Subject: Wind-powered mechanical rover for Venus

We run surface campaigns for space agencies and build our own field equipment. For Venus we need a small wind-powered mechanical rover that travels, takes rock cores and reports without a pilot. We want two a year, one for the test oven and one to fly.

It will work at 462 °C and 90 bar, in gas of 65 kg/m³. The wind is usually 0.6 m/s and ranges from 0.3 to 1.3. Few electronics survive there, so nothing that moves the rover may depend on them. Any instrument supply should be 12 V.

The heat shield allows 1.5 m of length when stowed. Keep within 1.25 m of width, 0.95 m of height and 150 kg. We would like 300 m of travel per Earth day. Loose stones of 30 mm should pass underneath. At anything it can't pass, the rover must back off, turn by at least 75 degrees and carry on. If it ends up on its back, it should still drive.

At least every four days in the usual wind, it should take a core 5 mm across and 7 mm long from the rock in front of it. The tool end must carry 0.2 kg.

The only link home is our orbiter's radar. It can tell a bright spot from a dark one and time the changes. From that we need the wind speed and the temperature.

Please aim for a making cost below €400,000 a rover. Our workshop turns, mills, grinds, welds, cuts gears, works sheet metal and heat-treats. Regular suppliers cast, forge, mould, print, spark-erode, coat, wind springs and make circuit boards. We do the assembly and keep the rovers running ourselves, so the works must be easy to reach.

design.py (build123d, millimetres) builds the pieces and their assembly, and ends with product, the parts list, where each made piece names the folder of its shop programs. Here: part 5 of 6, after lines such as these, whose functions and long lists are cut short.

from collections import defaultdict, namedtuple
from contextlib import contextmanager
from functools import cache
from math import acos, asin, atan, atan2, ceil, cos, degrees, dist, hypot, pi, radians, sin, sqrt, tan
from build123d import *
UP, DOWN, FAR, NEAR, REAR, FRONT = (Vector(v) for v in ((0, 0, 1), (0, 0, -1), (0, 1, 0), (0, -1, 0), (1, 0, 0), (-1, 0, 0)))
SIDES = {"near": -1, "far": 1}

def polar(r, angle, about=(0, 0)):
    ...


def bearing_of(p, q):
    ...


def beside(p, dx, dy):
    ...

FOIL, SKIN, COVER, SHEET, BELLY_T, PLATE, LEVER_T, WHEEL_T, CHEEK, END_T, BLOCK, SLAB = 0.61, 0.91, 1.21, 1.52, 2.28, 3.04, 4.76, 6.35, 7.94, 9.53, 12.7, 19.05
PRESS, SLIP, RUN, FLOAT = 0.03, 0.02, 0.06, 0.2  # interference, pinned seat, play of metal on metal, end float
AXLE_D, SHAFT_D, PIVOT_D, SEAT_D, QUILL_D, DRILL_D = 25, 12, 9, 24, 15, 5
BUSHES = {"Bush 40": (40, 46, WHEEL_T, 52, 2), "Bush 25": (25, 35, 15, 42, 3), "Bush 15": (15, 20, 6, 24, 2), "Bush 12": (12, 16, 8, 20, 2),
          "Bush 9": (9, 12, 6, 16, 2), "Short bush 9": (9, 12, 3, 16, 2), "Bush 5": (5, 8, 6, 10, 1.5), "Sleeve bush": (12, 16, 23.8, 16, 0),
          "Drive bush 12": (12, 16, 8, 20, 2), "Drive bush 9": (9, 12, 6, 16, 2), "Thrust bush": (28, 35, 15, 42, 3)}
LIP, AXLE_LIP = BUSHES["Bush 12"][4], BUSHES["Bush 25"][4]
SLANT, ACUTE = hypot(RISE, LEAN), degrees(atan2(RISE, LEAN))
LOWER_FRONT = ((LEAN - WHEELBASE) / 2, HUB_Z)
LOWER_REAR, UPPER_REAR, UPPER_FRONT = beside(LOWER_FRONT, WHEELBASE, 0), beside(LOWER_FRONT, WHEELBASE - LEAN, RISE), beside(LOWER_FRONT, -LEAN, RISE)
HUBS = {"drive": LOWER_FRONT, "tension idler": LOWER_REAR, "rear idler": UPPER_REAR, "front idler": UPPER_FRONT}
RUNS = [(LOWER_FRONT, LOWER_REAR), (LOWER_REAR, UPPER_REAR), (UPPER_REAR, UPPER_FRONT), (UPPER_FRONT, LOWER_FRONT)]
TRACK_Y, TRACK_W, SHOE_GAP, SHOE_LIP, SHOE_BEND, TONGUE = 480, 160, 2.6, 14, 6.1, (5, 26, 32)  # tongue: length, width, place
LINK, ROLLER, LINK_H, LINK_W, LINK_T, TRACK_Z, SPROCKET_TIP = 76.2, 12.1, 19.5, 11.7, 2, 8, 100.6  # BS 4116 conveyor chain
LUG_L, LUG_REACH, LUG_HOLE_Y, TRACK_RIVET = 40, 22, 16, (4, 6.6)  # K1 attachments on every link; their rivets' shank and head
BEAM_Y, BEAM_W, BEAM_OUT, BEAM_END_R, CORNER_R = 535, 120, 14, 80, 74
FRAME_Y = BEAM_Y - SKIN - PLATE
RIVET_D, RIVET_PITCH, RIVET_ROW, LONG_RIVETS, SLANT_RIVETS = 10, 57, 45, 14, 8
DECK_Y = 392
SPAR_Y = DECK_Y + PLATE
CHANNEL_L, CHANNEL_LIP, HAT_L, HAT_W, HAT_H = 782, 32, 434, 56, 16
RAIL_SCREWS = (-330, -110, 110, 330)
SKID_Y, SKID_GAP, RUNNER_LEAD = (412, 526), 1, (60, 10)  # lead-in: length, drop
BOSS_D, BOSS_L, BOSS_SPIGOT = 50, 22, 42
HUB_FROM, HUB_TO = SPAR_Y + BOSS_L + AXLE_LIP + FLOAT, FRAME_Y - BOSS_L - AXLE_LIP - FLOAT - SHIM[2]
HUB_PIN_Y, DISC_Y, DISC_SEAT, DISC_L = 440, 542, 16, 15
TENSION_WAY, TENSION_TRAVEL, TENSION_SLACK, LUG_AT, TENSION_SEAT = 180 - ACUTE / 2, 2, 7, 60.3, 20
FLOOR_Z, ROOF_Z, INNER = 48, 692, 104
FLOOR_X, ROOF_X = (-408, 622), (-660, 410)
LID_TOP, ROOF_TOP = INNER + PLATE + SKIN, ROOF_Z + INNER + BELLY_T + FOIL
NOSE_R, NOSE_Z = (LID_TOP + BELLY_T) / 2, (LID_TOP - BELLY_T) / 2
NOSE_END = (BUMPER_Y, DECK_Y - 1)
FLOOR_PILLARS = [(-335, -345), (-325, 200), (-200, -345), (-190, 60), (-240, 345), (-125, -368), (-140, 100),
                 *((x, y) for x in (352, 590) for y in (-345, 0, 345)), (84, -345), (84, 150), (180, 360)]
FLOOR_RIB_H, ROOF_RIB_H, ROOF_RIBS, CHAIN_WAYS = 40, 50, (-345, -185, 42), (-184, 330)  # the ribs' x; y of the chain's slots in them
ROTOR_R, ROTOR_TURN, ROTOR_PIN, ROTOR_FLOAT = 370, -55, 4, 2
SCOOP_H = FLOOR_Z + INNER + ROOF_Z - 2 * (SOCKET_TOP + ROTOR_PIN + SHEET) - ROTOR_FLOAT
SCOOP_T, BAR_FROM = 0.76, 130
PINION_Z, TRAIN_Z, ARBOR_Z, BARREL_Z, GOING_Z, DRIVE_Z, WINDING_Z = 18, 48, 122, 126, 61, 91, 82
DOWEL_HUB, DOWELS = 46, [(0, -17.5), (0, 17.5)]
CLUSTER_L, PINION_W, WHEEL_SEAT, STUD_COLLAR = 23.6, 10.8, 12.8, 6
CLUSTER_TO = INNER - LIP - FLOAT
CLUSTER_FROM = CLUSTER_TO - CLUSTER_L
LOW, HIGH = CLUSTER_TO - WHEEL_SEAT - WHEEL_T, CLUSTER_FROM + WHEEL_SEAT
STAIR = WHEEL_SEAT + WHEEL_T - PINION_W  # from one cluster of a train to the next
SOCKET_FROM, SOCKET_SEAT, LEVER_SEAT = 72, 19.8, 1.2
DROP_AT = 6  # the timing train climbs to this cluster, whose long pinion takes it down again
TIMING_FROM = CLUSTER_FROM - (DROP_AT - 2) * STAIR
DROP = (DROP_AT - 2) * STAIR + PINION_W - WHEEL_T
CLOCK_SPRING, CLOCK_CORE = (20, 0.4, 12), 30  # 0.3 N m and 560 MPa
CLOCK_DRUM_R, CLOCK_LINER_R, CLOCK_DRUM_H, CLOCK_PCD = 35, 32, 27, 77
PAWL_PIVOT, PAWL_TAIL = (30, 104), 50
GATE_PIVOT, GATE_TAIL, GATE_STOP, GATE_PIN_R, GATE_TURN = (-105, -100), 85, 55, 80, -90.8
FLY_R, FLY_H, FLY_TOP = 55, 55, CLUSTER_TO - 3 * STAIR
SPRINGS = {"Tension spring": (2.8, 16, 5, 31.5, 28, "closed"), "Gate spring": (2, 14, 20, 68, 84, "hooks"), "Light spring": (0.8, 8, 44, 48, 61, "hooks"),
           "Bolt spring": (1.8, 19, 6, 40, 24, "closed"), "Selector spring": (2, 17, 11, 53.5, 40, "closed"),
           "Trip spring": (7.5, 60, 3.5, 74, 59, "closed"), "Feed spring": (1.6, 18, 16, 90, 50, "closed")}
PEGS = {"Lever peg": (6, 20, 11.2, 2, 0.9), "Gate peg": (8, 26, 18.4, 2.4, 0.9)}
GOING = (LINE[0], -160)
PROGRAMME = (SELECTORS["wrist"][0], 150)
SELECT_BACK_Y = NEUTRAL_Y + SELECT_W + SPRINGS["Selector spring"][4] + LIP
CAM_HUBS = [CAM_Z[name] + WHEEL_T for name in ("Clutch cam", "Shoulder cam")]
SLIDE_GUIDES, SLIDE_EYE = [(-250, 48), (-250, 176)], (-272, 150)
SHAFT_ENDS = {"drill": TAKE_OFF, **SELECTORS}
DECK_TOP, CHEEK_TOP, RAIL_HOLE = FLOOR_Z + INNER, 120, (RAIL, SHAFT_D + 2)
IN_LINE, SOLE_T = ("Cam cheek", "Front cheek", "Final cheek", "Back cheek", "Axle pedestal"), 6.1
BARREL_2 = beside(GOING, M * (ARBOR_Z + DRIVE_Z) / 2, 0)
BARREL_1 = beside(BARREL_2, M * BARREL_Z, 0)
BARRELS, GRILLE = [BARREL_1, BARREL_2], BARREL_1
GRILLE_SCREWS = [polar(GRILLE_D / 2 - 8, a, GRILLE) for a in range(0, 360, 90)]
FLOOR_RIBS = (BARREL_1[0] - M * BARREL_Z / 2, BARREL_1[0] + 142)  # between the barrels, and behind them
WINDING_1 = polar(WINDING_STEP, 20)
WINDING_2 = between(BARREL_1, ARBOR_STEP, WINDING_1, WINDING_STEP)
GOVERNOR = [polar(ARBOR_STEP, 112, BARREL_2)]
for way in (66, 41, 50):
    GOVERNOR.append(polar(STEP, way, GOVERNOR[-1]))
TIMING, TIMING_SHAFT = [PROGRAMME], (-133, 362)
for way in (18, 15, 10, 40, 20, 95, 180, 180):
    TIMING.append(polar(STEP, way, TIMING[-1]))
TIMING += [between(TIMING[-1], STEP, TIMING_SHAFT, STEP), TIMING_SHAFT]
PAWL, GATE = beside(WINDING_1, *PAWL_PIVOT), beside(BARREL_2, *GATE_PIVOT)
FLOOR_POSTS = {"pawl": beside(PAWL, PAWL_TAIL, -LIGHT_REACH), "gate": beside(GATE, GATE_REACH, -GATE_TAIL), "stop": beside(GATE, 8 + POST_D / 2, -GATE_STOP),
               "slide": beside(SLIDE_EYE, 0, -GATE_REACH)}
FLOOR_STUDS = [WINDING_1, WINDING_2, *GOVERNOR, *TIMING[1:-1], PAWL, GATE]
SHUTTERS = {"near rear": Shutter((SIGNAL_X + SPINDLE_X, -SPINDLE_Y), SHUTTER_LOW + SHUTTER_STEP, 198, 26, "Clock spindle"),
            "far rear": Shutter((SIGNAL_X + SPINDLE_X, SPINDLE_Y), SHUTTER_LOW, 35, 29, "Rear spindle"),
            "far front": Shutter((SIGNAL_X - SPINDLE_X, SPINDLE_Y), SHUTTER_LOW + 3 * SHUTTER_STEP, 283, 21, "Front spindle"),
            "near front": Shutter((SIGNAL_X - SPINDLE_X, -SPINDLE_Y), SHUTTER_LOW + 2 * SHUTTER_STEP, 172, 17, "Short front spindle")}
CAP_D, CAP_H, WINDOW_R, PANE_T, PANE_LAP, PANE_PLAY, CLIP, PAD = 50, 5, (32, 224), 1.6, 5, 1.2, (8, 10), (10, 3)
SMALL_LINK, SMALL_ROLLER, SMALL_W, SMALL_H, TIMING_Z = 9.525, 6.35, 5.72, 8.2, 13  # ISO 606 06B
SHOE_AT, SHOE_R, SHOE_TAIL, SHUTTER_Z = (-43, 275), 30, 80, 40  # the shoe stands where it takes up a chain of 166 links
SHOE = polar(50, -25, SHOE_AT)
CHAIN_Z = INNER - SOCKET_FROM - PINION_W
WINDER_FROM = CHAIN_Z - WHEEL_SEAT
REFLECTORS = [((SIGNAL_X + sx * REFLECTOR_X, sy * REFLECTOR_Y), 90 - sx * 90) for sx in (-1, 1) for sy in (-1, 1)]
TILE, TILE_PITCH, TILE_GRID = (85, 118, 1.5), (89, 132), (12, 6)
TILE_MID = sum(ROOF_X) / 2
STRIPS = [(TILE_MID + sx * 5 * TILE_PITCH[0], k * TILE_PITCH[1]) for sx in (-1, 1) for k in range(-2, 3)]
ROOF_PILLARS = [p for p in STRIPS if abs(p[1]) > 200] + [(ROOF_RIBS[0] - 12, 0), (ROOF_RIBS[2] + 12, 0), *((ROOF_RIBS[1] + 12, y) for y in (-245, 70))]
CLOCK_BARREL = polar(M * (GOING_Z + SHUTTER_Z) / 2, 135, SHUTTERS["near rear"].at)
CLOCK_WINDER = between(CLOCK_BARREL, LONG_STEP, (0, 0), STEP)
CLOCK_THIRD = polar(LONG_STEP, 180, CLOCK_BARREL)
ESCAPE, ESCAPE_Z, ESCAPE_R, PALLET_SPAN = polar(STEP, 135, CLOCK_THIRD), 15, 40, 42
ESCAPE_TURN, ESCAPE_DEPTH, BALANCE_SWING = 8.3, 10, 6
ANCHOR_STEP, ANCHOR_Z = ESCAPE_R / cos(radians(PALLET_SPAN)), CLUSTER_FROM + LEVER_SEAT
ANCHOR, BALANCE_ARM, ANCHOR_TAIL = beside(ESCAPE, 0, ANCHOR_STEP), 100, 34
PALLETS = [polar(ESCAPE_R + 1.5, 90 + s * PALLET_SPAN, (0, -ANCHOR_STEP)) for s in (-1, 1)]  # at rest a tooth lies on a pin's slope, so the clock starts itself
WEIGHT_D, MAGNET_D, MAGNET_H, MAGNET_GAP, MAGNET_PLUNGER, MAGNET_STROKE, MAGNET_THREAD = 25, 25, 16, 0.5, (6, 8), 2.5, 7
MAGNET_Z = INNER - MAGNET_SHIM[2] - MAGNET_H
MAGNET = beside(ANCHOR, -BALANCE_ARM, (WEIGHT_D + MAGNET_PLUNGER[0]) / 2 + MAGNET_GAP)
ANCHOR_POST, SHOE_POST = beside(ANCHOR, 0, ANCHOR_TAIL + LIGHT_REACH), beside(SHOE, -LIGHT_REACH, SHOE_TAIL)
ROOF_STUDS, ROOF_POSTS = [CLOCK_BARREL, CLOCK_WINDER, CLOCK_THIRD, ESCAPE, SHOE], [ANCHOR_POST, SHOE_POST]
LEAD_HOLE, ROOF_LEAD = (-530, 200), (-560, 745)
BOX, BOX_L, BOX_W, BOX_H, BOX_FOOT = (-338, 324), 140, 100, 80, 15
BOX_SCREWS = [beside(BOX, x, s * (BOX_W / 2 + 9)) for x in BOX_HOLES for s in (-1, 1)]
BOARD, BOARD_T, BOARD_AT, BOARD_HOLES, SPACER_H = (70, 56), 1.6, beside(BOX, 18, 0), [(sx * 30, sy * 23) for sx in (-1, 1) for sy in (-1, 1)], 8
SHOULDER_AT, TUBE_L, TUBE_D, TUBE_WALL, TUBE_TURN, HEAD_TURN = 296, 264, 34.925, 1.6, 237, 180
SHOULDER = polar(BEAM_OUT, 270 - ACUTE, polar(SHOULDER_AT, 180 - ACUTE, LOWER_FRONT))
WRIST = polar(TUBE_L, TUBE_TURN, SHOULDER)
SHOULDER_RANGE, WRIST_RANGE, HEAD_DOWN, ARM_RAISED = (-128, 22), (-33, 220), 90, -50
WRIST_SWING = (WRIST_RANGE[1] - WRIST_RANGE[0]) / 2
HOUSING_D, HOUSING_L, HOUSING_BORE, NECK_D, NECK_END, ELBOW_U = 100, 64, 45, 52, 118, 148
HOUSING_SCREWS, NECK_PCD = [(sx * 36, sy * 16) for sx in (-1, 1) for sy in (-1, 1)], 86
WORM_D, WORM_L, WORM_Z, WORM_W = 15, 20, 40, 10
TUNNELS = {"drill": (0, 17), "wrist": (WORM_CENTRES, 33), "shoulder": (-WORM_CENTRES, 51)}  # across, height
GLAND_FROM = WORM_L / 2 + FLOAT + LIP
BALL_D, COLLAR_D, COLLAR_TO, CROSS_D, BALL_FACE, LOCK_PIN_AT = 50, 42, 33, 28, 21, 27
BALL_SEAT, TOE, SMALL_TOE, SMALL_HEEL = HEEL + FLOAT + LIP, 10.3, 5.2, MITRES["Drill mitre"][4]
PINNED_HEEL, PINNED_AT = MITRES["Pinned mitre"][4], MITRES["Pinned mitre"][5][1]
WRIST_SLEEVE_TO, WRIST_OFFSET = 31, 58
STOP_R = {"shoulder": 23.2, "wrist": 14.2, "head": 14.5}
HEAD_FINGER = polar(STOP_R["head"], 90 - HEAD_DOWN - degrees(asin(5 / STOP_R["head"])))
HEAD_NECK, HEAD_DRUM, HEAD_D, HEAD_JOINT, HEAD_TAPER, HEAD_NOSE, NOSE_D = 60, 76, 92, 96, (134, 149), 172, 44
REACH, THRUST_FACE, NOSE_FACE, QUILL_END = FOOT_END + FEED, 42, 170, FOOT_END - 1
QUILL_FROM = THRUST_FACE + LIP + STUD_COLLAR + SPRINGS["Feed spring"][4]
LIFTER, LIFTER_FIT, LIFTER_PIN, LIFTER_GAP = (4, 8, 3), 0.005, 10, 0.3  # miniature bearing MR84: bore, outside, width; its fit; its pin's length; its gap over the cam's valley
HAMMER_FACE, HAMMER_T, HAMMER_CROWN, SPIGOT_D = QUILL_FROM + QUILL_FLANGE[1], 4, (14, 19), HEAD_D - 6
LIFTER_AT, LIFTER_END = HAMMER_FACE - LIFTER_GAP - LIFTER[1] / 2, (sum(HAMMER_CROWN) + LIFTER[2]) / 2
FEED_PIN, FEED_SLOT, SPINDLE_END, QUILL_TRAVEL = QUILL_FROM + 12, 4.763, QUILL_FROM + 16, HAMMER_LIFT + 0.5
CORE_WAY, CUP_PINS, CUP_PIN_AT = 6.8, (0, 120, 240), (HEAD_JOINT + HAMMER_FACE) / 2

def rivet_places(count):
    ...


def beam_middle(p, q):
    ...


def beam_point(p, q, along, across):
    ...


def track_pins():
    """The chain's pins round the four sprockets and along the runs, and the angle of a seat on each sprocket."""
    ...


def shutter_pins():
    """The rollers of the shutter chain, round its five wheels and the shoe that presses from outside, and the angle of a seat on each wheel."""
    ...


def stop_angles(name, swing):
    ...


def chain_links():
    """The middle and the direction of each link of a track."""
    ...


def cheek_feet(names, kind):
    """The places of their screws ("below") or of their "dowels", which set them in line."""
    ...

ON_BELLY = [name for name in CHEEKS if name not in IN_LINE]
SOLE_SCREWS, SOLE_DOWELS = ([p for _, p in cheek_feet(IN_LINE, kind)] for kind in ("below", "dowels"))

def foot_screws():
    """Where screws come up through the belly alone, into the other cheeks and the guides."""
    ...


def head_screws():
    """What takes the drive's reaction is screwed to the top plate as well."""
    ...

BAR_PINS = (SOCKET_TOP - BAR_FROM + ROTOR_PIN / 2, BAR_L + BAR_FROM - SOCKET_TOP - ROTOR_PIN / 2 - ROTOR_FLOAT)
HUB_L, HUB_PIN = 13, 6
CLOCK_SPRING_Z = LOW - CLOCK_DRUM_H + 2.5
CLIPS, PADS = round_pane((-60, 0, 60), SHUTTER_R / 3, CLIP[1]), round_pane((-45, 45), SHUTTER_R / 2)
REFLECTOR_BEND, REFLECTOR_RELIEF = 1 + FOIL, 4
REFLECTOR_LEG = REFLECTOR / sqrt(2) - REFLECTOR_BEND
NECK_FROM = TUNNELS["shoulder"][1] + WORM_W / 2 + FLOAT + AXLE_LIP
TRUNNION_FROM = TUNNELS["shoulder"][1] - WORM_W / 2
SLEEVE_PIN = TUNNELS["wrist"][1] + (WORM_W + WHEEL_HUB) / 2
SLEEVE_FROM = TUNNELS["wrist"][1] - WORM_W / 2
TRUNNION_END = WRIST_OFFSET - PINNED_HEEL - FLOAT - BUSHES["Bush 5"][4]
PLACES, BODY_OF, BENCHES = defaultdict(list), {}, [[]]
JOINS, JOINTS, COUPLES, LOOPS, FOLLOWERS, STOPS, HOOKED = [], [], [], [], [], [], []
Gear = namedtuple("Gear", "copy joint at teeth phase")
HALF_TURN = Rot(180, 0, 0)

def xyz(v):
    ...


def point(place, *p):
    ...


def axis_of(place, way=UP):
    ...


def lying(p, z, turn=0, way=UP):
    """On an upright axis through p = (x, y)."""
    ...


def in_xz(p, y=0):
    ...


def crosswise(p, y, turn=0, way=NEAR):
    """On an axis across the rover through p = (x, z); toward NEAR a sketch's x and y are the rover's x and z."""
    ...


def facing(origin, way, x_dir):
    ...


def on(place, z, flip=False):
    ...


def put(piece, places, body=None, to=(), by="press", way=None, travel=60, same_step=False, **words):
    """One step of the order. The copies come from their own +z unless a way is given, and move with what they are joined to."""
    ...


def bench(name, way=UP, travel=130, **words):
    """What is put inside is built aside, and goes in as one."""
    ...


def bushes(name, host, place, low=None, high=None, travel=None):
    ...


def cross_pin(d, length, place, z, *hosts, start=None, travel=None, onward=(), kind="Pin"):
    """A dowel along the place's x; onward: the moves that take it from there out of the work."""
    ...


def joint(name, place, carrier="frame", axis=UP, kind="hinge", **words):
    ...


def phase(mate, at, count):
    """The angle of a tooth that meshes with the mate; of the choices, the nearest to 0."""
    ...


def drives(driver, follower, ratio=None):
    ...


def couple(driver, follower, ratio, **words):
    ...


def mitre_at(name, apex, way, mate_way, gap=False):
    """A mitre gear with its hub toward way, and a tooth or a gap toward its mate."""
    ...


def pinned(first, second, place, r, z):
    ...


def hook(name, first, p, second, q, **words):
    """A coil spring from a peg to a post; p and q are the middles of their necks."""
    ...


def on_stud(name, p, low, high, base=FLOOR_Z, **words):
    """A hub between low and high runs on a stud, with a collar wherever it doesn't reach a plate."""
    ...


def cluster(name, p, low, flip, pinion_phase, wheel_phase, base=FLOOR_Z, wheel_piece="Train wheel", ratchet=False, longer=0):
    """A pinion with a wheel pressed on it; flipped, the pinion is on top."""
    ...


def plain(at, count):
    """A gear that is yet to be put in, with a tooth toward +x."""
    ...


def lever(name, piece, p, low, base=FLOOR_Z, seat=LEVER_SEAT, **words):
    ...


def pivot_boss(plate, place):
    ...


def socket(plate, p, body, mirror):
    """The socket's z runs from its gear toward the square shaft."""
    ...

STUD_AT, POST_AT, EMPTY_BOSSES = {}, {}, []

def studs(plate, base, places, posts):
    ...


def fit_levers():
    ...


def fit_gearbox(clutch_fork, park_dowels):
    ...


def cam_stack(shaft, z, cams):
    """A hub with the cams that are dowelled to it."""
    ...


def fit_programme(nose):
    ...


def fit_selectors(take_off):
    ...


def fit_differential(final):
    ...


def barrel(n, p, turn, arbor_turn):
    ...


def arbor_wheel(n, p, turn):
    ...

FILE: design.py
def fit_trains(going):
    first = barrel(1, BARREL_1, 0, 0)
    drives(first, barrel(2, BARREL_2, phase(first, BARREL_2, BARREL_Z), GATE_TURN))

    with on_stud("fly", GOVERNOR[3], LIP, FLY_TOP):
        place = lying(GOVERNOR[3], FLOOR_Z + FLY_TOP, way=DOWN)
        pinion = Gear(put("Fly pinion", place, "fly"), "fly", GOVERNOR[3], PINION_Z, 0)
        for way in (REAR, FRONT):
            root = Vector(*GOVERNOR[3], FLOOR_Z + 4) + way * SEAT_D / 2 - way.cross(UP) * SHEET / 2
            put("Fly vane", facing(root, way.cross(UP), way), to=pinion.copy, by="weld", way=way)
        bushes("Bush 12", pinion.copy, place, 0, FLY_TOP - LIP)
    arbor = Gear(None, None, BARREL_2, ARBOR_Z, GATE_TURN)
    for k in (2, 1, 0):
        p, driven = GOVERNOR[k], pinion
        pinion, wheel = cluster(f"governor {k + 1}", p, CLUSTER_FROM - k * STAIR, True, 0 if k else phase(arbor, p, PINION_Z), phase(driven, p, TRAIN_Z))
        drives(wheel, driven)

    low, tail_at = CLUSTER_FROM - STAIR, beside(PAWL, PAWL_TAIL, 0)
    with lever("pawl", "Pawl", PAWL, low, range=[0, 6]) as pawl:
        tail = put("Lever peg", lying(tail_at, FLOOR_Z + low + LEVER_SEAT + PLATE, way=DOWN), to=pawl)
    hook("Light spring", tail, (*tail_at, FLOOR_Z + low - 7), POST_AT[FLOOR_POSTS["pawl"]], (*FLOOR_POSTS["pawl"], FLOOR_Z + low - 7))
    FOLLOWERS.append({"joint": "pawl", "between": [pawl, "Ratchet-1"], "toward": -1})
    first, winder = cluster("winding 1", WINDING_1, low, True, 0, 0, wheel_piece="Winding wheel", ratchet=True)
    last, wheel = cluster("winding 2", WINDING_2, CLUSTER_FROM, True, phase(plain(BARREL_1, ARBOR_Z), WINDING_2, PINION_Z), phase(first, WINDING_2, WINDING_Z), wheel_piece="Winding wheel")
    drives(first, wheel)
    drives(last, arbor_wheel(1, BARREL_1, 0)[0])

    low, tail_at = CLUSTER_FROM, beside(GATE, 0, -GATE_TAIL)
    with lever("gate", "Gate lever", GATE, low, seat=LOW - low, range=[-6, 0]) as gate:
        tail = put("Gate peg", lying(tail_at, FLOOR_Z + LOW + WHEEL_T, way=DOWN), to=gate)
    hook("Gate spring", tail, (*tail_at, FLOOR_Z + LOW - 12), POST_AT[FLOOR_POSTS["gate"]], (*FLOOR_POSTS["gate"], FLOOR_Z + LOW - 12), way=NEAR)
    arbor, pin = arbor_wheel(2, BARREL_2, GATE_TURN)
    FOLLOWERS.append({"joint": "gate", "between": [gate, pin], "toward": 1})
    STOPS.append({"joint": "gate", "at": 0, "between": [gate, POST_AT[FLOOR_POSTS["stop"]]]})
    drives(arbor, pinion)

    place = on(PLACES["Going shaft"][0], HIGH - HUB_L)
    with bench("drive wheel"):
        hub = put("Drive hub", place, "going")
        wheel = put("Drive wheel", on(place, HUB_L), to=hub)
        put("Pin 5x16", [place * Pos(*p, HUB_L + WHEEL_T - 16) for p in DOWELS], to=[hub, wheel])
    cross_pin(4, 40, place * Rot(0, 0, 180), HUB_PIN, hub, going, travel=118, onward=[UP * 130])
    drives(arbor, Gear(wheel, "going", GOING, DRIVE_Z, 0))
    return winder


def fit_timing(programme_wheel):
    """Flights of five and three clusters, and the drop pinion between them: the programme takes 54,000 turns of the rotor."""
    pinions, wheels = {}, {0: programme_wheel}
    for k in sorted(range(1, len(TIMING) - 1), key=lambda k: k % DROP_AT):  # the lowest wheels go in first
        p, driven = TIMING[k], wheels.get(k - 1) or plain(TIMING[k - 1], TRAIN_Z)
        low, longer = (TIMING_FROM + (k % DROP_AT - 1) * STAIR, 0) if k != DROP_AT else (TIMING_FROM + WHEEL_T + WHEEL_SEAT - CLUSTER_L, DROP)
        turn = phase(pinions[DROP_AT], p, TRAIN_Z) if k == DROP_AT + 1 else 0  # this wheel goes in past the drop pinion's teeth
        pinions[k], wheels[k] = cluster(f"timing {k}", p, low, bool(longer), phase(driven, p, PINION_Z), turn, wheel_piece="Slip wheel" if k == 2 else "Train wheel", longer=longer)
    for k in sorted(pinions):
        drives(pinions[k], wheels[k - 1])
    return wheels[max(wheels)]


def socket_pinion(mate, p, body, shaft_socket):
    copy, z, way = shaft_socket
    turn = phase(mate, p, PINION_Z) if mate else 0
    return Gear(put("Socket pinion", lying(p, z, turn, way), to=copy, way=-way), body, p, PINION_Z, turn)


def deck_screws(places, base, under, top):
    """Into the pillars: from below through a plate of this thickness, or from above at this height."""
    return put("Screw M5x12", [lying(p, base + top) if top else lying(p, base - under, way=DOWN) for p in places], travel=20)


def nose(piece, x, y, base, way, *hosts, body=None):
    return put(piece, facing((x, y, base + NOSE_Z), UP, way.cross(UP)), body, hosts, "weld", way, 80)


def fit_spar(piece, s, plates, hubs, run):
    with bench(f"{piece.lower()} {len(PLACES[piece]) + 1}", FAR * s, 200):
        spar = put(piece, crosswise((0, 0), s * (DECK_Y + PLATE / 2) + PLATE / 2), to=plates, by="weld")
        axle_bosses(spar, hubs, s * SPAR_Y, FAR * s, "Thrust bush" if LOWER_FRONT in hubs else "Bush 25")
        fit_channels(spar, run, s)
    return spar


def fit_channels(spar, run, s):
    out, outward = FAR * s, in_xz(polar(1, bearing_of(*run) - 90))
    for way in (outward, -outward):
        web = in_xz(beam_middle(*run), s * (SPAR_Y + FRAME_Y) / 2) + way * BEAM_W / 2
        with bench(f"beam channel {len(PLACES['Beam channel']) + 1}", out, 160):
            channel = put("Beam channel", facing(web, -way, way.cross(out)), to=spar, by="weld")
            if way is outward:
                put("Skid", [facing(Vector(web.X, s * y, web.Z), out, way.cross(out)) for y in SKID_Y], to=channel, by="weld", way=way)
                foot = Vector(web.X, s * TRACK_Y, web.Z)
                put("Wear rail", facing(foot - out * CHEEK / 2, out, way.cross(out)), way=way)
                put("Screw M4x8", [facing(foot + REAR * x - way * SHEET, -way, REAR) for x in RAIL_SCREWS])


def ribs(piece, plate, places, base, t):
    return put(piece, [facing((x - t / 2, 0, base), REAR, FAR) for x in places], to=plate, by="weld", way=UP)


def axle_bosses(plate, hubs, y, way, bush_name="Bush 25"):
    """A half shaft runs in the gearbox and in the side frame; the bush in the floor's spar clears it, and only takes the hub's thrust."""
    places = [crosswise(p, y, way=way) for p in hubs]
    bosses = put("Axle boss", places, to=plate, by="weld")
    if LOWER_FRONT in hubs:
        lug = polar(LUG_AT, TENSION_WAY, LOWER_REAR)
        put("Tension lug", facing(in_xz(lug, y) + way * BOSS_L / 2, in_xz(polar(1, TENSION_WAY)), way), to=plate, by="weld", way=way)
    EMPTY_BOSSES.extend((bush_name, *seat) for seat in zip(bosses, places))


def axle_bushes():
    """They go in when the welding round their bosses is done."""
    while EMPTY_BOSSES:
        bushes(*EMPTY_BOSSES.pop(0), high=BOSS_L, travel=200)


def build_floor():
    """The tub is welded, drilled and reamed from jigs, and painted before any of the works go in."""
    belly = put("Belly", lying((0, 0), FLOOR_Z - BELLY_T))
    across = ribs("Floor rib", belly, FLOOR_RIBS, FLOOR_Z, BELLY_T)
    spars = {side: fit_spar("Floor spar", s, [belly, *across], [LOWER_FRONT], RUNS[0]) for side, s in SIDES.items()}
    for side, s in SIDES.items():
        out, leg = FAR * s, in_xz(polar(1, bearing_of(*RUNS[1])))
        put("Knee strut", on(facing(in_xz(beam_point(*RUNS[1], -SLANT / 2, 0)), out.cross(leg), out), -PLATE / 2), to=spars[side], by="weld", way=out)
    nose("Nose", FLOOR_X[1], 0, FLOOR_Z, REAR, belly, *spars.values())
    put("Ferrule", [crosswise(p, DECK_Y) for p in SHAFT_ENDS.values()], to=spars["far"], by="weld")
    pivot_boss(belly, lying(GOING, FLOOR_Z))
    axle_bushes()

    put("Short bush 9", lying(PROGRAMME, FLOOR_Z), to=belly)
    fork, eye, follower, dowels = fit_levers()
    programme, programme_wheel = fit_programme(follower)
    going, final, take_off, bumper = fit_gearbox(fork, dowels)
    fit_selectors(take_off)
    under = FLOOR_Z - BELLY_T - SOLE_T
    put("Sole plate", lying((0, 0), under), way=DOWN)
    for name, p in cheek_feet(IN_LINE, "dowels"):
        put("Pin 4x16", lying(p, under), to=name + "-1", way=DOWN, travel=20)
    put("Screw M4x16", [lying(p, under, way=DOWN) for p in SOLE_SCREWS], travel=20)
    for name, p in cheek_feet(ON_BELLY, "dowels"):
        put("Pin 4x10", lying(p, FLOOR_Z - BELLY_T), to=f"{name}-{1 + (p[1] > SELECT_BACK_Y)}", way=DOWN, travel=20)
    put("Screw M4x10", [lying(p, FLOOR_Z - BELLY_T, way=DOWN) for p in foot_screws()], travel=20)
    shafts = fit_differential(final)
    shell = nose("Bumper", FLOOR_X[0], 0, FLOOR_Z, FRONT, bumper)
    for s in SIDES.values():
        nose("Nose end", FLOOR_X[0], s * sum(NOSE_END) / 2, FLOOR_Z, FRONT, bumper, shell)
    studs(belly, FLOOR_Z, FLOOR_STUDS, list(FLOOR_POSTS.values()))
    z = FLOOR_Z + FLOAT + PEGS["Gate peg"][2]
    hook("Gate spring", eye, (*SLIDE_EYE, z), POST_AT[FLOOR_POSTS["slide"]], (*FLOOR_POSTS["slide"], z))
    winder, timer = fit_trains(going), fit_timing(programme_wheel)
    cam_stack(programme, CAM_HUBS[1], ["Shoulder cam"])
    put("Pillar", [lying(p, FLOOR_Z) for p in FLOOR_PILLARS])
    deck_screws(FLOOR_PILLARS + BARRELS, FLOOR_Z, BELLY_T, 0)

    with bench("floor top plate"):
        top = put("Floor top plate", lying((0, 0), DECK_TOP))
        for p, body, wheel in (((0, 0), "turbine", winder), (TIMING_SHAFT, "timing shaft", timer)):
            joint(body, lying(p, DECK_TOP))
            drives(socket_pinion(wheel, p, body, socket(top, p, body, False)), wheel)
    with bench("gearbox plate"):
        top = put("Gearbox plate", lying((0, 0), DECK_TOP))
        pivot_boss(top, lying(GOING, DECK_TOP, way=DOWN))
        put("Short bush 9", lying(PROGRAMME, DECK_TOP, way=DOWN), to=top)
    for lid in ("Front lid", "Rear lid"):
        put(lid, lying((0, 0), DECK_TOP + PLATE))
    deck_screws([*FLOOR_PILLARS, BARREL_2], FLOOR_Z, 0, LID_TOP)
    deck_screws([BARREL_1], FLOOR_Z, 0, INNER + PLATE)
    put("Screw M4x10", [lying(p, FLOOR_Z + LID_TOP) for p in head_screws()], travel=20)
    put("Grille", lying(GRILLE, FLOOR_Z + LID_TOP))
    put("Screw M4x6", [lying(p, FLOOR_Z + LID_TOP + SKIN) for p in GRILLE_SCREWS], travel=20)
    return spars, shafts


def fit_instruments():
    z, board = FLOOR_Z + LID_TOP, [beside(BOARD_AT, *p) for p in BOARD_HOLES]
    put("Board spacer", [lying(p, z) for p in board])
    put("Board", lying(BOARD_AT, z + SPACER_H))
    put("Screw M3x14", [lying(p, z + SPACER_H + BOARD_T) for p in board], travel=20)
    with bench("instrument box"):
        hood = put("Box hood", facing((*BOX, z + BOX_H), DOWN, FAR))
        for s in (-1, 1):
            put("Box end", lying(beside(BOX, 0, s * BOX_W / 2), z, 90 + 90 * s), to=hood, by="weld", way=FAR * s)
    put("Screw M4x6", [lying(p, z + COVER) for p in BOX_SCREWS], travel=20)


def square_shaft(p, body, rotor):
    place = lying(p, BAR_FROM, ROTOR_TURN)
    with bench(body + " bar"):
        bar = put("Square shaft", place, body)
        if rotor:
            foot = on(place, BAR_PINS[0] + ROTOR_PIN / 2)
            ribs = put("Scoop rib", on(foot, 0), to=bar, by="weld", way=DOWN), put("Scoop rib", on(foot, SHEET + SCOOP_H), to=bar, by="weld")
            for turn in (0, 180):
                scoop = on(foot, SHEET + SCOOP_H / 2) * Rot(0, 0, turn) * facing((0, 0, 0), REAR, DOWN)
                put("Scoop", scoop, to=[bar, *ribs], by="weld", travel=400)
        for z in BAR_PINS:
            cross_pin(ROTOR_PIN, 20, place, z, bar)


# ---------------------------------------------------------------- roof
def fit_chain(going):
    """The clock's arbor, which the rotor turns, drives the chain; only the near rear shutter is left to the clock."""
    _, seats = shutter_pins()
    wheels = {}
    for name, (p, _, turn, count, piece) in SHUTTERS.items():
        stem, body, wheel_seat = lying(p, ROOF_Z, turn), name + " shutter", lying(p, ROOF_Z + CHAIN_Z, seats[name])
        with bench(name + " spindle"):
            shaft = put(piece, stem, joint(body, on(stem, INNER / 2)))
            if name == "near rear":
                put("Thrust collar", on(stem, LIP + FLOAT), to=shaft, way=DOWN)
                with bench("chain hub"):
                    place = lying(p, ROOF_Z + WINDER_FROM, phase(going, p, SHUTTER_Z))
                    hub = put("Chain hub", place, joint("chain hub", on(place, CLUSTER_L / 2)))
                    drives(going, Gear(put("Shutter wheel", place, to=hub, way=DOWN), "chain hub", p, SHUTTER_Z, 0))
                    wheels[name] = put(f"Chain wheel {count}", wheel_seat, to=hub)
                    bushes("Bush 12", hub, place, 0, CLUSTER_L)
                put("Stud collar", on(place, CLUSTER_L + LIP + FLOAT), to=shaft, travel=130)
                with bench("shutter wheel"):
                    seat = on(stem, LOW - HUB_L)
                    hub = put("Wheel hub", seat, body)
                    clocked = Gear(put("Shutter wheel", lying(p, ROOF_Z + LOW), to=hub), body, p, SHUTTER_Z, 0)
            else:
                with bench(name + " chain wheel", DOWN, 60):
                    seat = on(stem, CHAIN_Z + LEVER_T + HUB_L, True)
                    hub = put("Wheel hub", seat, body)
                    wheels[name] = put(f"Chain wheel {count}", wheel_seat, to=hub, way=DOWN)
            cross_pin(4, 28, seat, HUB_PIN, hub, shaft)

    tail_at, z = beside(SHOE, 0, SHOE_TAIL), ROOF_Z + CHAIN_Z + LEVER_T
    with lever("shoe", "Chain shoe", SHOE, CHAIN_Z - LEVER_SEAT, ROOF_Z, range=[-6, 0]) as shoe:
        tail = put("Lever peg", lying(tail_at, z, way=DOWN), to=shoe)
    chain = put("Shutter chain", lying((0, 0), z - LEVER_T / 2), in_place="wound")
    hook("Light spring", tail, (*tail_at, z - PEGS["Lever peg"][2]), POST_AT[SHOE_POST], (*SHOE_POST, z - PEGS["Lever peg"][2]))
    FOLLOWERS.append({"joint": "shoe", "between": [shoe, chain], "toward": 1})
    for wheel in (wheels["far rear"], wheels["far front"], wheels["near front"], f"Chain wheel {TIMING_Z}-1"):
        couple(wheels["near rear"], wheel, None, belt=chain)
    return clocked

def fit_clock(pinion):
    """The turbine keeps the clock's spring wound; what is too much slips at the bridle."""
    place = lying(CLOCK_BARREL, ROOF_Z)
    with bench("clock arbor"):
        arbor = put("Clock arbor", place, joint("clock arbor", on(place, INNER / 2)))
        bushes("Bush 12", arbor, place, LIP, CLUSTER_TO)
        going = Gear(put("Going wheel", on(place, WINDER_FROM), to=arbor, way=DOWN), "clock arbor", CLOCK_BARREL, GOING_Z, 0)
        put("Clock hook", place * Pos(CLOCK_CORE / 2, 0, CLOCK_SPRING_Z + CLOCK_SPRING[0] / 2) * Rot(0, 90, 0), to=arbor, travel=14)
    last, wheel = cluster("clock winder", CLOCK_WINDER, WINDER_FROM, False, phase(going, CLOCK_WINDER, PINION_Z), phase(pinion, CLOCK_WINDER, TRAIN_Z), ROOF_Z)
    drives(pinion, wheel)
    drives(last, going)

    first = fit_chain(going)

    turn = phase(first, CLOCK_BARREL, GOING_Z)
    rim = lying(CLOCK_BARREL, ROOF_Z + LOW, turn)
    with bench("clock drum"):
        put("Drum liner", on(rim, -CLOCK_DRUM_H), to=put("Clock drum", on(rim, -CLOCK_DRUM_H), joint("clock barrel", rim)))
    seat = on(place, CLOCK_SPRING_Z + CLOCK_SPRING[0], True)
    HOOKED.append({"copy": put("Clock spring", seat, "clock barrel", in_place="wound"), "from": ["clock arbor", xyz(point(seat, CLOCK_CORE / 2, 0, CLOCK_SPRING[0] / 2))],
                   "to": ["clock barrel", xyz(point(seat, -CLOCK_LINER_R, 0, CLOCK_SPRING[0] / 2))]})
    with bench("clock wheel"):
        clock = Gear(put("Clock wheel", rim, "clock barrel"), "clock barrel", CLOCK_BARREL, GOING_Z, turn)
        bushes("Bush 25", clock.copy, rim, low=0)
    put("Screw M3x12", [rim * Pos(*polar(CLOCK_PCD / 2, 120 * k), WHEEL_T) for k in range(3)], "clock barrel")
    put("Arbor ring", on(place, LOW + BUSHES["Bush 25"][2] + FLOAT), to=arbor)
    drives(clock, first)

    with bench("balance"):
        place = lying(ANCHOR, ROOF_Z)
        staff, seat = put("Balance staff", place, joint("balance", on(place, INNER / 2), range=[-BALANCE_SWING, BALANCE_SWING])), on(place, ANCHOR_Z)
        anchor = put("Anchor", seat, to=staff)
        pallets = put("Pin 6x12", [seat * Pos(*p) for p in PALLETS], to=anchor)
        put("Balance weight", [seat * Pos(s * BALANCE_ARM, 0) for s in (-1, 1)], to=anchor, way=DOWN)
        tail = put("Lever peg", on(seat * Pos(0, ANCHOR_TAIL), PLATE, True), to=anchor)
    z = ROOF_Z + ANCHOR_Z + PLATE - PEGS["Lever peg"][2]
    hook("Light spring", tail, (*beside(ANCHOR, 0, ANCHOR_TAIL), z), POST_AT[ANCHOR_POST], (*ANCHOR_POST, z))
    escape_pinion, escape = cluster("escape", ESCAPE, CLUSTER_FROM, True, 0, ESCAPE_TURN, ROOF_Z, "Escape wheel")
    pinion, wheel = cluster("clock third", CLOCK_THIRD, CLUSTER_FROM, False, phase(clock, CLOCK_THIRD, PINION_Z), phase(escape_pinion, CLOCK_THIRD, TRAIN_Z), ROOF_Z)
    FOLLOWERS.append({"joint": "escape", "between": [escape.copy, *pallets], "toward": 1, "runs_on": 360 / ESCAPE_Z})
    drives(escape_pinion, wheel)
    drives(pinion, clock)


def tile_places():
    columns, rows = TILE_GRID
    grid = [(i - (columns - 1) / 2, j - (rows - 1) / 2) for i in range(columns) for j in range(rows)]
    clear = lambda i, j: abs(j) > 2 or abs(i) > 4 and (i, abs(j)) != (-4.5, 1.5)
    return [(TILE_MID + i * TILE_PITCH[0], j * TILE_PITCH[1]) for i, j in grid if clear(i, j)]


def build_roof():
    lid_z, apex = ROOF_TOP, ROOF_Z + INNER - (REFLECTOR_LEG + REFLECTOR_BEND + FOIL) / sqrt(3)
    spindles = [s.at for s in SHUTTERS.values()]
    with bench("roof"):
        bed = put("Roof bed", lying((0, 0), ROOF_Z - COVER))
        across = ribs("Roof rib", bed, ROOF_RIBS, ROOF_Z, COVER)
        spars = {side: fit_spar("Roof spar", s, [bed, *across], [UPPER_FRONT, UPPER_REAR], RUNS[2]) for side, s in SIDES.items()}
        front = nose("Nose", ROOF_X[0], 0, ROOF_Z, FRONT, *spars.values())
        put("Head rest", crosswise((ROOF_X[0], ROOF_Z), HEAD_AT.Y + PLATE / 2), to=[front, bed], by="weld", way=DOWN)
        nose("Nose", ROOF_X[1], 0, ROOF_Z, REAR, *spars.values())
        axle_bushes()
        put("Spar grommet", [crosswise(ROOF_LEAD, DECK_Y)], to=spars["far"], by="glue")
        pinion = socket_pinion(None, (0, 0), "turbine", socket(bed, (0, 0), "turbine", True))
        copy, z, _ = socket(bed, TIMING_SHAFT, "timing shaft", True)
        put("Arbor ring", lying(TIMING_SHAFT, z - SOCKET_SEAT), to=copy)
        put(f"Chain wheel {TIMING_Z}", lying(TIMING_SHAFT, ROOF_Z + CHAIN_Z, shutter_pins()[1]["timing"]), to=copy)
        put("Short bush 9", [lying(p, ROOF_Z) for p in spindles], to=bed)
        put("Jewel", lying(ANCHOR, ROOF_Z), to=bed)
        studs(bed, ROOF_Z, ROOF_STUDS, ROOF_POSTS)
        fit_clock(pinion)
        put("Pillar", [lying(p, ROOF_Z) for p in ROOF_PILLARS])
        deck_screws(ROOF_PILLARS, ROOF_Z, COVER, 0)
        with bench("roof cover"):
            top = put("Roof top plate", lying((0, 0), ROOF_Z + INNER))
            upright = facing((0, 0, 0), (1, 1, 1), (2, -1, -1)).inverse()
            put("Reflector", [lying(p, apex, turn) * upright for p, turn in REFLECTORS], to=top, by="weld", way=DOWN)
            put("Short bush 9", [lying(p, ROOF_Z + INNER, way=DOWN) for p in spindles], to=top)
            put("Jewel", lying(ANCHOR, ROOF_Z + INNER, way=DOWN), to=top)
            lid = put("Roof lid", lying((0, 0), lid_z - FOIL))
            put("Cell strip", [lying(p, lid_z) for p in STRIPS], to=lid, by="weld")
            put("Solar tile", [lying(p, lid_z) for p in tile_places()], to=lid, by="glue")  # all that is glued is set in fired ceramic cement
            put("Lid grommet", lying(LEAD_HOLE, lid_z), to=lid, by="glue")
            seat = lying(MAGNET, ROOF_Z + MAGNET_Z)
            put("Magnet shim", on(seat, MAGNET_H), way=DOWN)
            unit = [put("Trim magnet", seat, way=DOWN), "Magnet plunger-1"]  # its own spring holds the plunger up
            put("Magnet plunger", seat, joint("plunger", on(seat, 2), axis=DOWN, kind="slide", range=[0, MAGNET_STROKE], holds_by=unit), same_step=True)
            put("Screw M4x10", lying(MAGNET, lid_z), travel=20)
        put("Screw M5x12", [lying(p, lid_z + SKIN * (p in STRIPS)) for p in ROOF_PILLARS], travel=20)
        for name, (p, z, turn, _, piece) in sorted(SHUTTERS.items(), key=lambda item: item[1].z):
            place = lying(p, z + FOIL, turn)
            with bench(name + " shutter", UP, 40):
                hub = put("Shutter hub", place, to=piece + "-1")
                disc = put("Shutter", on(place, -FOIL), to=hub, by="weld", way=DOWN)
                frame = put("Shutter frame", on(place, -FOIL - LEVER_T), to=[hub, disc], by="weld", way=DOWN)
                pane = on(place, -FOIL - 0.1 - PANE_T)
                put("Shutter pane", pane, name + " shutter", way=DOWN)
                put("Pane clip", [pane * Location((*q, -SHEET), way) for q, way in CLIPS], to=frame, by="weld", way=DOWN)
                put("Pane pad", [on(place, -FOIL) * Location(q, way) for q, way in PADS], to=frame, by="glue", way=DOWN)
            cross_pin(3, 24, place, CAP_H / 2, hub, piece + "-1", travel=40)


# ---------------------------------------------------------------- side frames and tracks
def on_beam(run, y, way=NEAR):
    return crosswise(beam_middle(*run), y, bearing_of(*run), way)


def rivet(piece, run, count, s):
    put(piece, [crosswise(beam_point(*run, *p), s * BEAM_Y, way=FAR * s) for p in rivet_places(count)], travel=30)


def tensioner(body, y, way):
    """The spring holds the idler out against the chain, and the screw, locked by its nut, sets the force. Under a hard pull the boss
    lies on the end of its slot; that frees 3.3 of chain, and it would take 8.6 to lift the rollers over the driving sprocket's teeth."""
    pull = in_xz(polar(1, TENSION_WAY))
    axis, top = facing(in_xz(LOWER_REAR, y) + way * BOSS_L / 2, pull, way), TENSION_SEAT + SPRINGS["Tension spring"][4]
    with bench(f"tension spring {len(PLACES['Spring cup']) + 1}", path=[xyz(pull * 6), xyz(way * 22), xyz(pull * 160)]):
        coil = put("Tension spring", on(axis, TENSION_SEAT))
        put("Spring cup", on(axis, top))
    HOOKED.append({"copy": coil, "from": [body, xyz(point(axis, 0, 0, TENSION_SEAT))], "to": ["frame", xyz(point(axis, 0, 0, top))]})
    with bench(f"tension screw {len(PLACES['Spring cup'])}", pull, 150):
        put("Cap screw M8x35", on(axis, top + 4 + 35))
        put("Nut M8", on(axis, LUG_AT + BLOCK), way=-pull)


def tension_boss(body, y, way, way_in):
    place = crosswise(LOWER_REAR, y, TENSION_WAY, way)
    with bench(f"tension boss {len(PLACES['Tension boss']) + 1}", way_in):
        bushes("Bush 25", put("Tension boss", place, body), place, high=BOSS_L)
        return put("Bush 40", place, body, way=-way)


def build_side(side, floor_spar, half_shaft):
    s = SIDES[side]
    out, (_, seats) = FAR * s, track_pins()
    # The chain ends its way outward; the slot goes on for the chain's tolerance and its growth in the heat
    slider = joint(side + " tensioner", crosswise(LOWER_REAR, s * (SPAR_Y - 1.5)), axis=in_xz(polar(1, TENSION_WAY)), kind="slide", range=[0, TENSION_TRAVEL])
    STOPS.append({"joint": slider, "at": TENSION_TRAVEL, "between": [tension_boss(slider, s * SPAR_Y, out, out), floor_spar]})
    tensioner(slider, s * SPAR_Y, out)
    sprockets, stiffeners, axles = {}, {}, {"drive": half_shaft}
    for name, p in HUBS.items():
        place, body = crosswise(p, 0, 90, out), f"{side} {'track' if name == 'drive' else name}"
        if name != "drive":
            joint(body, on(place, SPAR_Y + BOSS_L / 2), slider if p == LOWER_REAR else "frame", NEAR)
            axles[name] = put("Idler axle", place, body)
        with bench(body + " sprocket", out, 160):
            hub = put("Sprocket hub", on(place, HUB_FROM), body)
            sprockets[name] = put("Sprocket", crosswise(p, s * (TRACK_Y - WHEEL_T / 2), seats[name], out), to=hub, by="weld")
        cross_pin(8, 40, place, HUB_PIN_Y, hub, axles[name])
        put("Shim", on(place, HUB_TO), body)
    tension_boss(slider, s * FRAME_Y, -out, out)

    with bench(side + " side frame", out, 160):
        frame = put("Side frame", crosswise((0, 0), s * (FRAME_Y + PLATE / 2) + PLATE / 2))
        axle_bosses(frame, [LOWER_FRONT, UPPER_REAR, UPPER_FRONT], s * FRAME_Y, -out)
        axle_bushes()
        for run in RUNS[1::2]:
            place = on_beam(run, s * FRAME_Y, -out)
            if side == "far" and run == RUNS[3]:
                with bench("shoulder mount", -out):
                    mount_shoulder()
                    put("Shoulder stiffener", place, way=out)
                    put("Screw M5x8", [on(HOUSING * Pos(*p), -SHEET, True) for p in HOUSING_SCREWS])
            else:
                stiffeners[run] = put("Beam stiffener", place)
            put("Slanted beam", on_beam(run, s * (BEAM_Y - SKIN / 2) + SKIN / 2), way=out)
            rivet("Rivet", run, SLANT_RIVETS, s)
    for run in RUNS[::2]:
        put("Long beam", on_beam(run, s * (BEAM_Y - SKIN / 2) + SKIN / 2), way=out)
        rivet("Blind rivet", run, LONG_RIVETS, s)
    JOINS.append([f"Knee strut-{list(SIDES).index(side) + 1}", stiffeners[RUNS[1]], "weld"])
    tensioner(slider, s * FRAME_Y, -out)

    for name, p in HUBS.items():
        place = crosswise(p, s * DISC_Y, way=out)
        put("Wheel disc", place, BODY_OF[axles[name]])
        put("Washer M10", on(place, DISC_L), BODY_OF[axles[name]])
        put("Screw M10x16", on(place, DISC_L + 2), BODY_OF[axles[name]])
    chain = put("Track chain", crosswise((0, 0), s * TRACK_Y), in_place="wound")
    for p, way in chain_links():
        sole = facing(in_xz(polar(LINK_H / 2 + SHEET, way - 90, p), s * TRACK_Y), in_xz(polar(1, way + 90)), in_xz(polar(1, way)))
        put("Track plate", sole, way=-axis_of(sole), travel=30)
        put("Track rivet", [sole * Pos(0, y, 0) * HALF_TURN for y in (-LUG_HOLE_Y, LUG_HOLE_Y)], travel=10)
    STOPS.append({"joint": slider, "at": 0, "between": [sprockets["tension idler"], chain]})
    for name in list(HUBS)[1:]:
        couple(sprockets["drive"], sprockets[name], None, belt=chain)
    return sprockets


# ---------------------------------------------------------------- arm
HOUSING = crosswise(SHOULDER, FRAME_Y - HAT_H, -ACUTE)
ELBOW_AT = point(HOUSING, 0, 0, ELBOW_U)
TUBE_WAY, HEAD_WAY = in_xz(polar(1, TUBE_TURN)), in_xz(polar(1, HEAD_TURN))
WRIST_AT = ELBOW_AT + TUBE_WAY * TUBE_L
HEAD_AT = WRIST_AT + NEAR * WRIST_OFFSET
TUBE, HEAD = facing(ELBOW_AT, TUBE_WAY, FAR.cross(TUBE_WAY)), facing(HEAD_AT, HEAD_WAY, FAR.cross(HEAD_WAY))
HEAD_RANGE, RAISED = (WRIST_RANGE[0] + ARM_RAISED, HEAD_DOWN), {"shoulder worm": -WORM_Z * ARM_RAISED}


def tunnel(name):
    """z runs down the beam, x toward the shoulder's axis."""
    y, u = TUNNELS[name]
    return facing(point(HOUSING, 0, y, u), axis_of(HOUSING, REAR), axis_of(HOUSING, NEAR if y > 0 else FAR))


def mount_shoulder():
    housing = put("Shoulder housing", HOUSING)
    put("Bush 9", [on(tunnel(name), -GLAND_FROM) for name in ("wrist", "shoulder")], to=housing, travel=90)


def press_mitre(name, shaft, apex, way, mate_way, gap=False):
    return put(name, mitre_at(name, apex, way, mate_way, gap), to=shaft, way=-way, travel=50)


def lock(place, *hosts):
    for turn in (0, 180):
        cross_pin(3, 12, place * Rot(0, 0, turn), LOCK_PIN_AT, *hosts, start=COLLAR_D / 2 - 12)


def cap(knuckle, at, way):
    put("Knuckle cap", facing(at, way, UP), to=knuckle)


def build_head():
    with bench("head", HEAD_WAY, 60):
        bell = put("Head bell", HEAD, "wrist")
        bushes("Bush 5", bell, HEAD, low=TOE)
        bushes("Bush 12", bell, HEAD, high=THRUST_FACE, travel=80)
        with bench("drill spindle", HEAD_WAY, 120):
            spindle = put("Drill spindle", HEAD, joint("drill", on(HEAD, TOE + 3), "wrist", HEAD_WAY))
            put("Stud collar", on(HEAD, THRUST_FACE + LIP), to=spindle, way=-HEAD_WAY)
            seat = on(HEAD, THRUST_FACE + LIP + STUD_COLLAR)
            coil = put("Feed spring", seat, "drill", travel=80)
            quill = put("Drill quill", HEAD, joint("quill", on(HEAD, QUILL_FROM + 8), "drill", HEAD_WAY, "slide", range=[-QUILL_TRAVEL, 0]))
            for name, turn in (("first lifter", 90), ("second lifter", -90)):
                axle = cross_pin(LIFTER[0], LIFTER_PIN, HEAD * Rot(0, 0, turn), LIFTER_AT, quill, start=LIFTER_END - LIFTER_PIN)
                ring = on(on(HEAD, LIFTER_AT) * Rot(0, 0, turn) * Rot(0, 90, 0), LIFTER_END - LIFTER[2])
                put("Lifter inner", ring, to=axle, travel=12)
                lifter = put("Lifter outer", ring, joint(name, on(ring, LIFTER[2] / 2), "quill", axis_of(ring)), same_step=True)
            pin = cross_pin(4, 20, HEAD, FEED_PIN, spindle)
        mitre = press_mitre("Drill mitre", spindle, HEAD_AT, HEAD_WAY, FAR, True)
        with bench("head cup", HEAD_WAY, 100):
            cup = put("Head cup", HEAD, to=bell)
            bushes("Bush 12", cup, HEAD, high=NOSE_FACE, travel=40)
            cam = put("Hammer cam", on(HEAD, HAMMER_FACE), to=cup, way=-HEAD_WAY)
        for turn in CUP_PINS:
            cross_pin(3, 10, HEAD * Rot(0, 0, turn), CUP_PIN_AT, cup, bell, start=HEAD_D / 2 - 10.1)
        put("Core bit", HEAD, to=quill)
    HOOKED.append({"copy": coil, "from": ["drill", xyz(seat.position)], "to": ["quill", xyz(point(HEAD, 0, 0, QUILL_FROM))]})
    STOPS.extend({"joint": "quill", "at": at, "between": [quill, other]} for at, other in ((-QUILL_TRAVEL, pin), (0, cam)))
    FOLLOWERS.append({"joint": "quill", "between": [lifter, cam], "toward": 1})
    return bell, mitre


def build_wrist(tube_end):
    """The knuckles are welded first; bushes and gears go in through the openings that the caps close."""
    place, collar = crosswise(WRIST, WRIST_AT.Y, HEAD_TURN), WRIST_SLEEVE_TO + LIP + FLOAT
    with bench("wrist", TUBE_WAY, 60):
        trunnion = put("Wrist trunnion", place, joint("wrist", on(place, WRIST_SLEEVE_TO - 3), "shoulder", NEAR, range=list(WRIST_RANGE)))
        knuckle = put("Knuckle", HEAD, to=trunnion, by="weld", way=NEAR)
        finger = put("Pin 3x6", place * Pos(STOP_R["wrist"], 0, collar - 2.2), to=trunnion, way=FAR)
        with bench("wrist bearing", FAR):
            seat = place * Rot(0, 0, sum(WRIST_RANGE) / 2)
            bearing = put("Wrist bearing", seat, "shoulder")
            tube_knuckle = put("Knuckle", tube_end, to=bearing, by="weld", way=FAR)
            bushes("Bush 15", bearing, seat, BALL_SEAT, WRIST_SLEEVE_TO, travel=60)
            for at, a in zip(WRIST_RANGE, stop_angles("wrist", WRIST_SWING)):
                STOPS.append({"joint": "wrist", "at": at, "between": [finger, put("Pin 3x8", seat * Pos(*polar(STOP_R["wrist"], a), collar - FLOAT - 8), to=bearing)]})
        mitre = press_mitre("Wrist mitre", trunnion, WRIST_AT, NEAR, -TUBE_WAY, True)
        bushes("Bush 5", trunnion, place, TOE, TRUNNION_END, travel=60)
        shaft = put("Wrist drill shaft", place, joint("wrist drill shaft", on(place, TOE + 3), "shoulder", NEAR), travel=90)
        inner = press_mitre("Drill mitre", shaft, WRIST_AT, NEAR, -TUBE_WAY, True)
        seat = on(place, WRIST_OFFSET, True)
        outer = put("Pinned mitre", seat, joint("head mitre", on(seat, 9), "wrist", NEAR), way=NEAR)
        cross_pin(2, 10, seat, PINNED_AT, shaft, travel=50)
        pinned(shaft, outer, seat, 3.7, PINNED_AT)
        bell, last = build_head()
        lock(HEAD, knuckle, bell)
        cap(knuckle, HEAD_AT, NEAR)
    couple(outer, last, 1)
    return tube_knuckle, mitre, inner


def build_shoulder():
    turn = HOUSING * Rot(0, 0, -sum(SHOULDER_RANGE) / 2)
    with bench("shoulder", -TUBE_WAY, 60):
        trunnion = put("Shoulder trunnion", turn, joint("shoulder", on(HOUSING, NECK_END - 7), axis=NEAR, range=list(SHOULDER_RANGE)))
        knuckle = put("Knuckle", TUBE, to=trunnion, by="weld", way=NEAR)
        finger = put("Pin 3x8", turn * Pos(STOP_R["shoulder"], 0, NECK_END + 0.5), to=trunnion, way=FAR)
        with bench("shoulder neck", FAR, 100):
            neck = put("Shoulder neck", HOUSING)
            bushes("Bush 25", neck, HOUSING, NECK_FROM, NECK_END)
            for at, a in zip(SHOULDER_RANGE, stop_angles("shoulder", (SHOULDER_RANGE[1] - SHOULDER_RANGE[0]) / 2)):
                STOPS.append({"joint": "shoulder", "at": at, "between": [finger, put("Pin 3x10", HOUSING * Pos(*polar(STOP_R["shoulder"], a), NECK_END - 7), to=neck)]})
        seat = lambda name: on(HOUSING, TUNNELS[name][1]) * Rot(0, 0, 90)
        wheels = {"shoulder": put("Shoulder wheel", seat("shoulder"), to=trunnion, way=FAR)}
        bushes("Bush 12", trunnion, HOUSING, TRUNNION_FROM, ELBOW_U - BALL_SEAT, travel=60)
        sleeve = put("Shoulder sleeve", HOUSING * Rot(0, 0, 90), joint("shoulder sleeve", on(HOUSING, TRUNNION_FROM + 4), "shoulder", NEAR), travel=160)
        with bench("wrist wheel", FAR, 60):
            wheels["wrist"] = put("Wrist wheel", seat("wrist"), joint("wrist wheel", seat("wrist"), axis=NEAR, range=list(HEAD_RANGE), after=RAISED))
            head_finger = put("Pin 5x16", seat("wrist") * Pos(*HEAD_FINGER, -WORM_W / 2), to=wheels["wrist"])
        cross_pin(3, 6, HOUSING * Rot(0, 0, 90), SLEEVE_PIN, sleeve, start=3.9, kind="Spring pin")
        pinned(sleeve, wheels["wrist"], HOUSING * Rot(0, 0, 90), 8, SLEEVE_PIN)
        mitre = press_mitre("Wrist mitre", sleeve, ELBOW_AT, FAR, TUBE_WAY, True)
        bushes("Bush 5", sleeve, HOUSING, SLEEVE_FROM, ELBOW_U - TOE, travel=60)
        shaft = put("Shoulder drill shaft", HOUSING, joint("shoulder drill shaft", on(HOUSING, SLEEVE_FROM + 3), "shoulder", NEAR), travel=170)
        small = press_mitre("Drill mitre", shaft, ELBOW_AT, FAR, TUBE_WAY, True)
        seat = on(HOUSING, TUNNELS["drill"][1], True)
        base = put("Pinned mitre", seat, joint("drill base mitre", on(seat, 10), axis=NEAR))
        cross_pin(2, 10, seat, PINNED_AT, shaft)
        pinned(shaft, base, seat, 3.7, PINNED_AT)
    return knuckle, wheels, head_finger, mitre, small, base
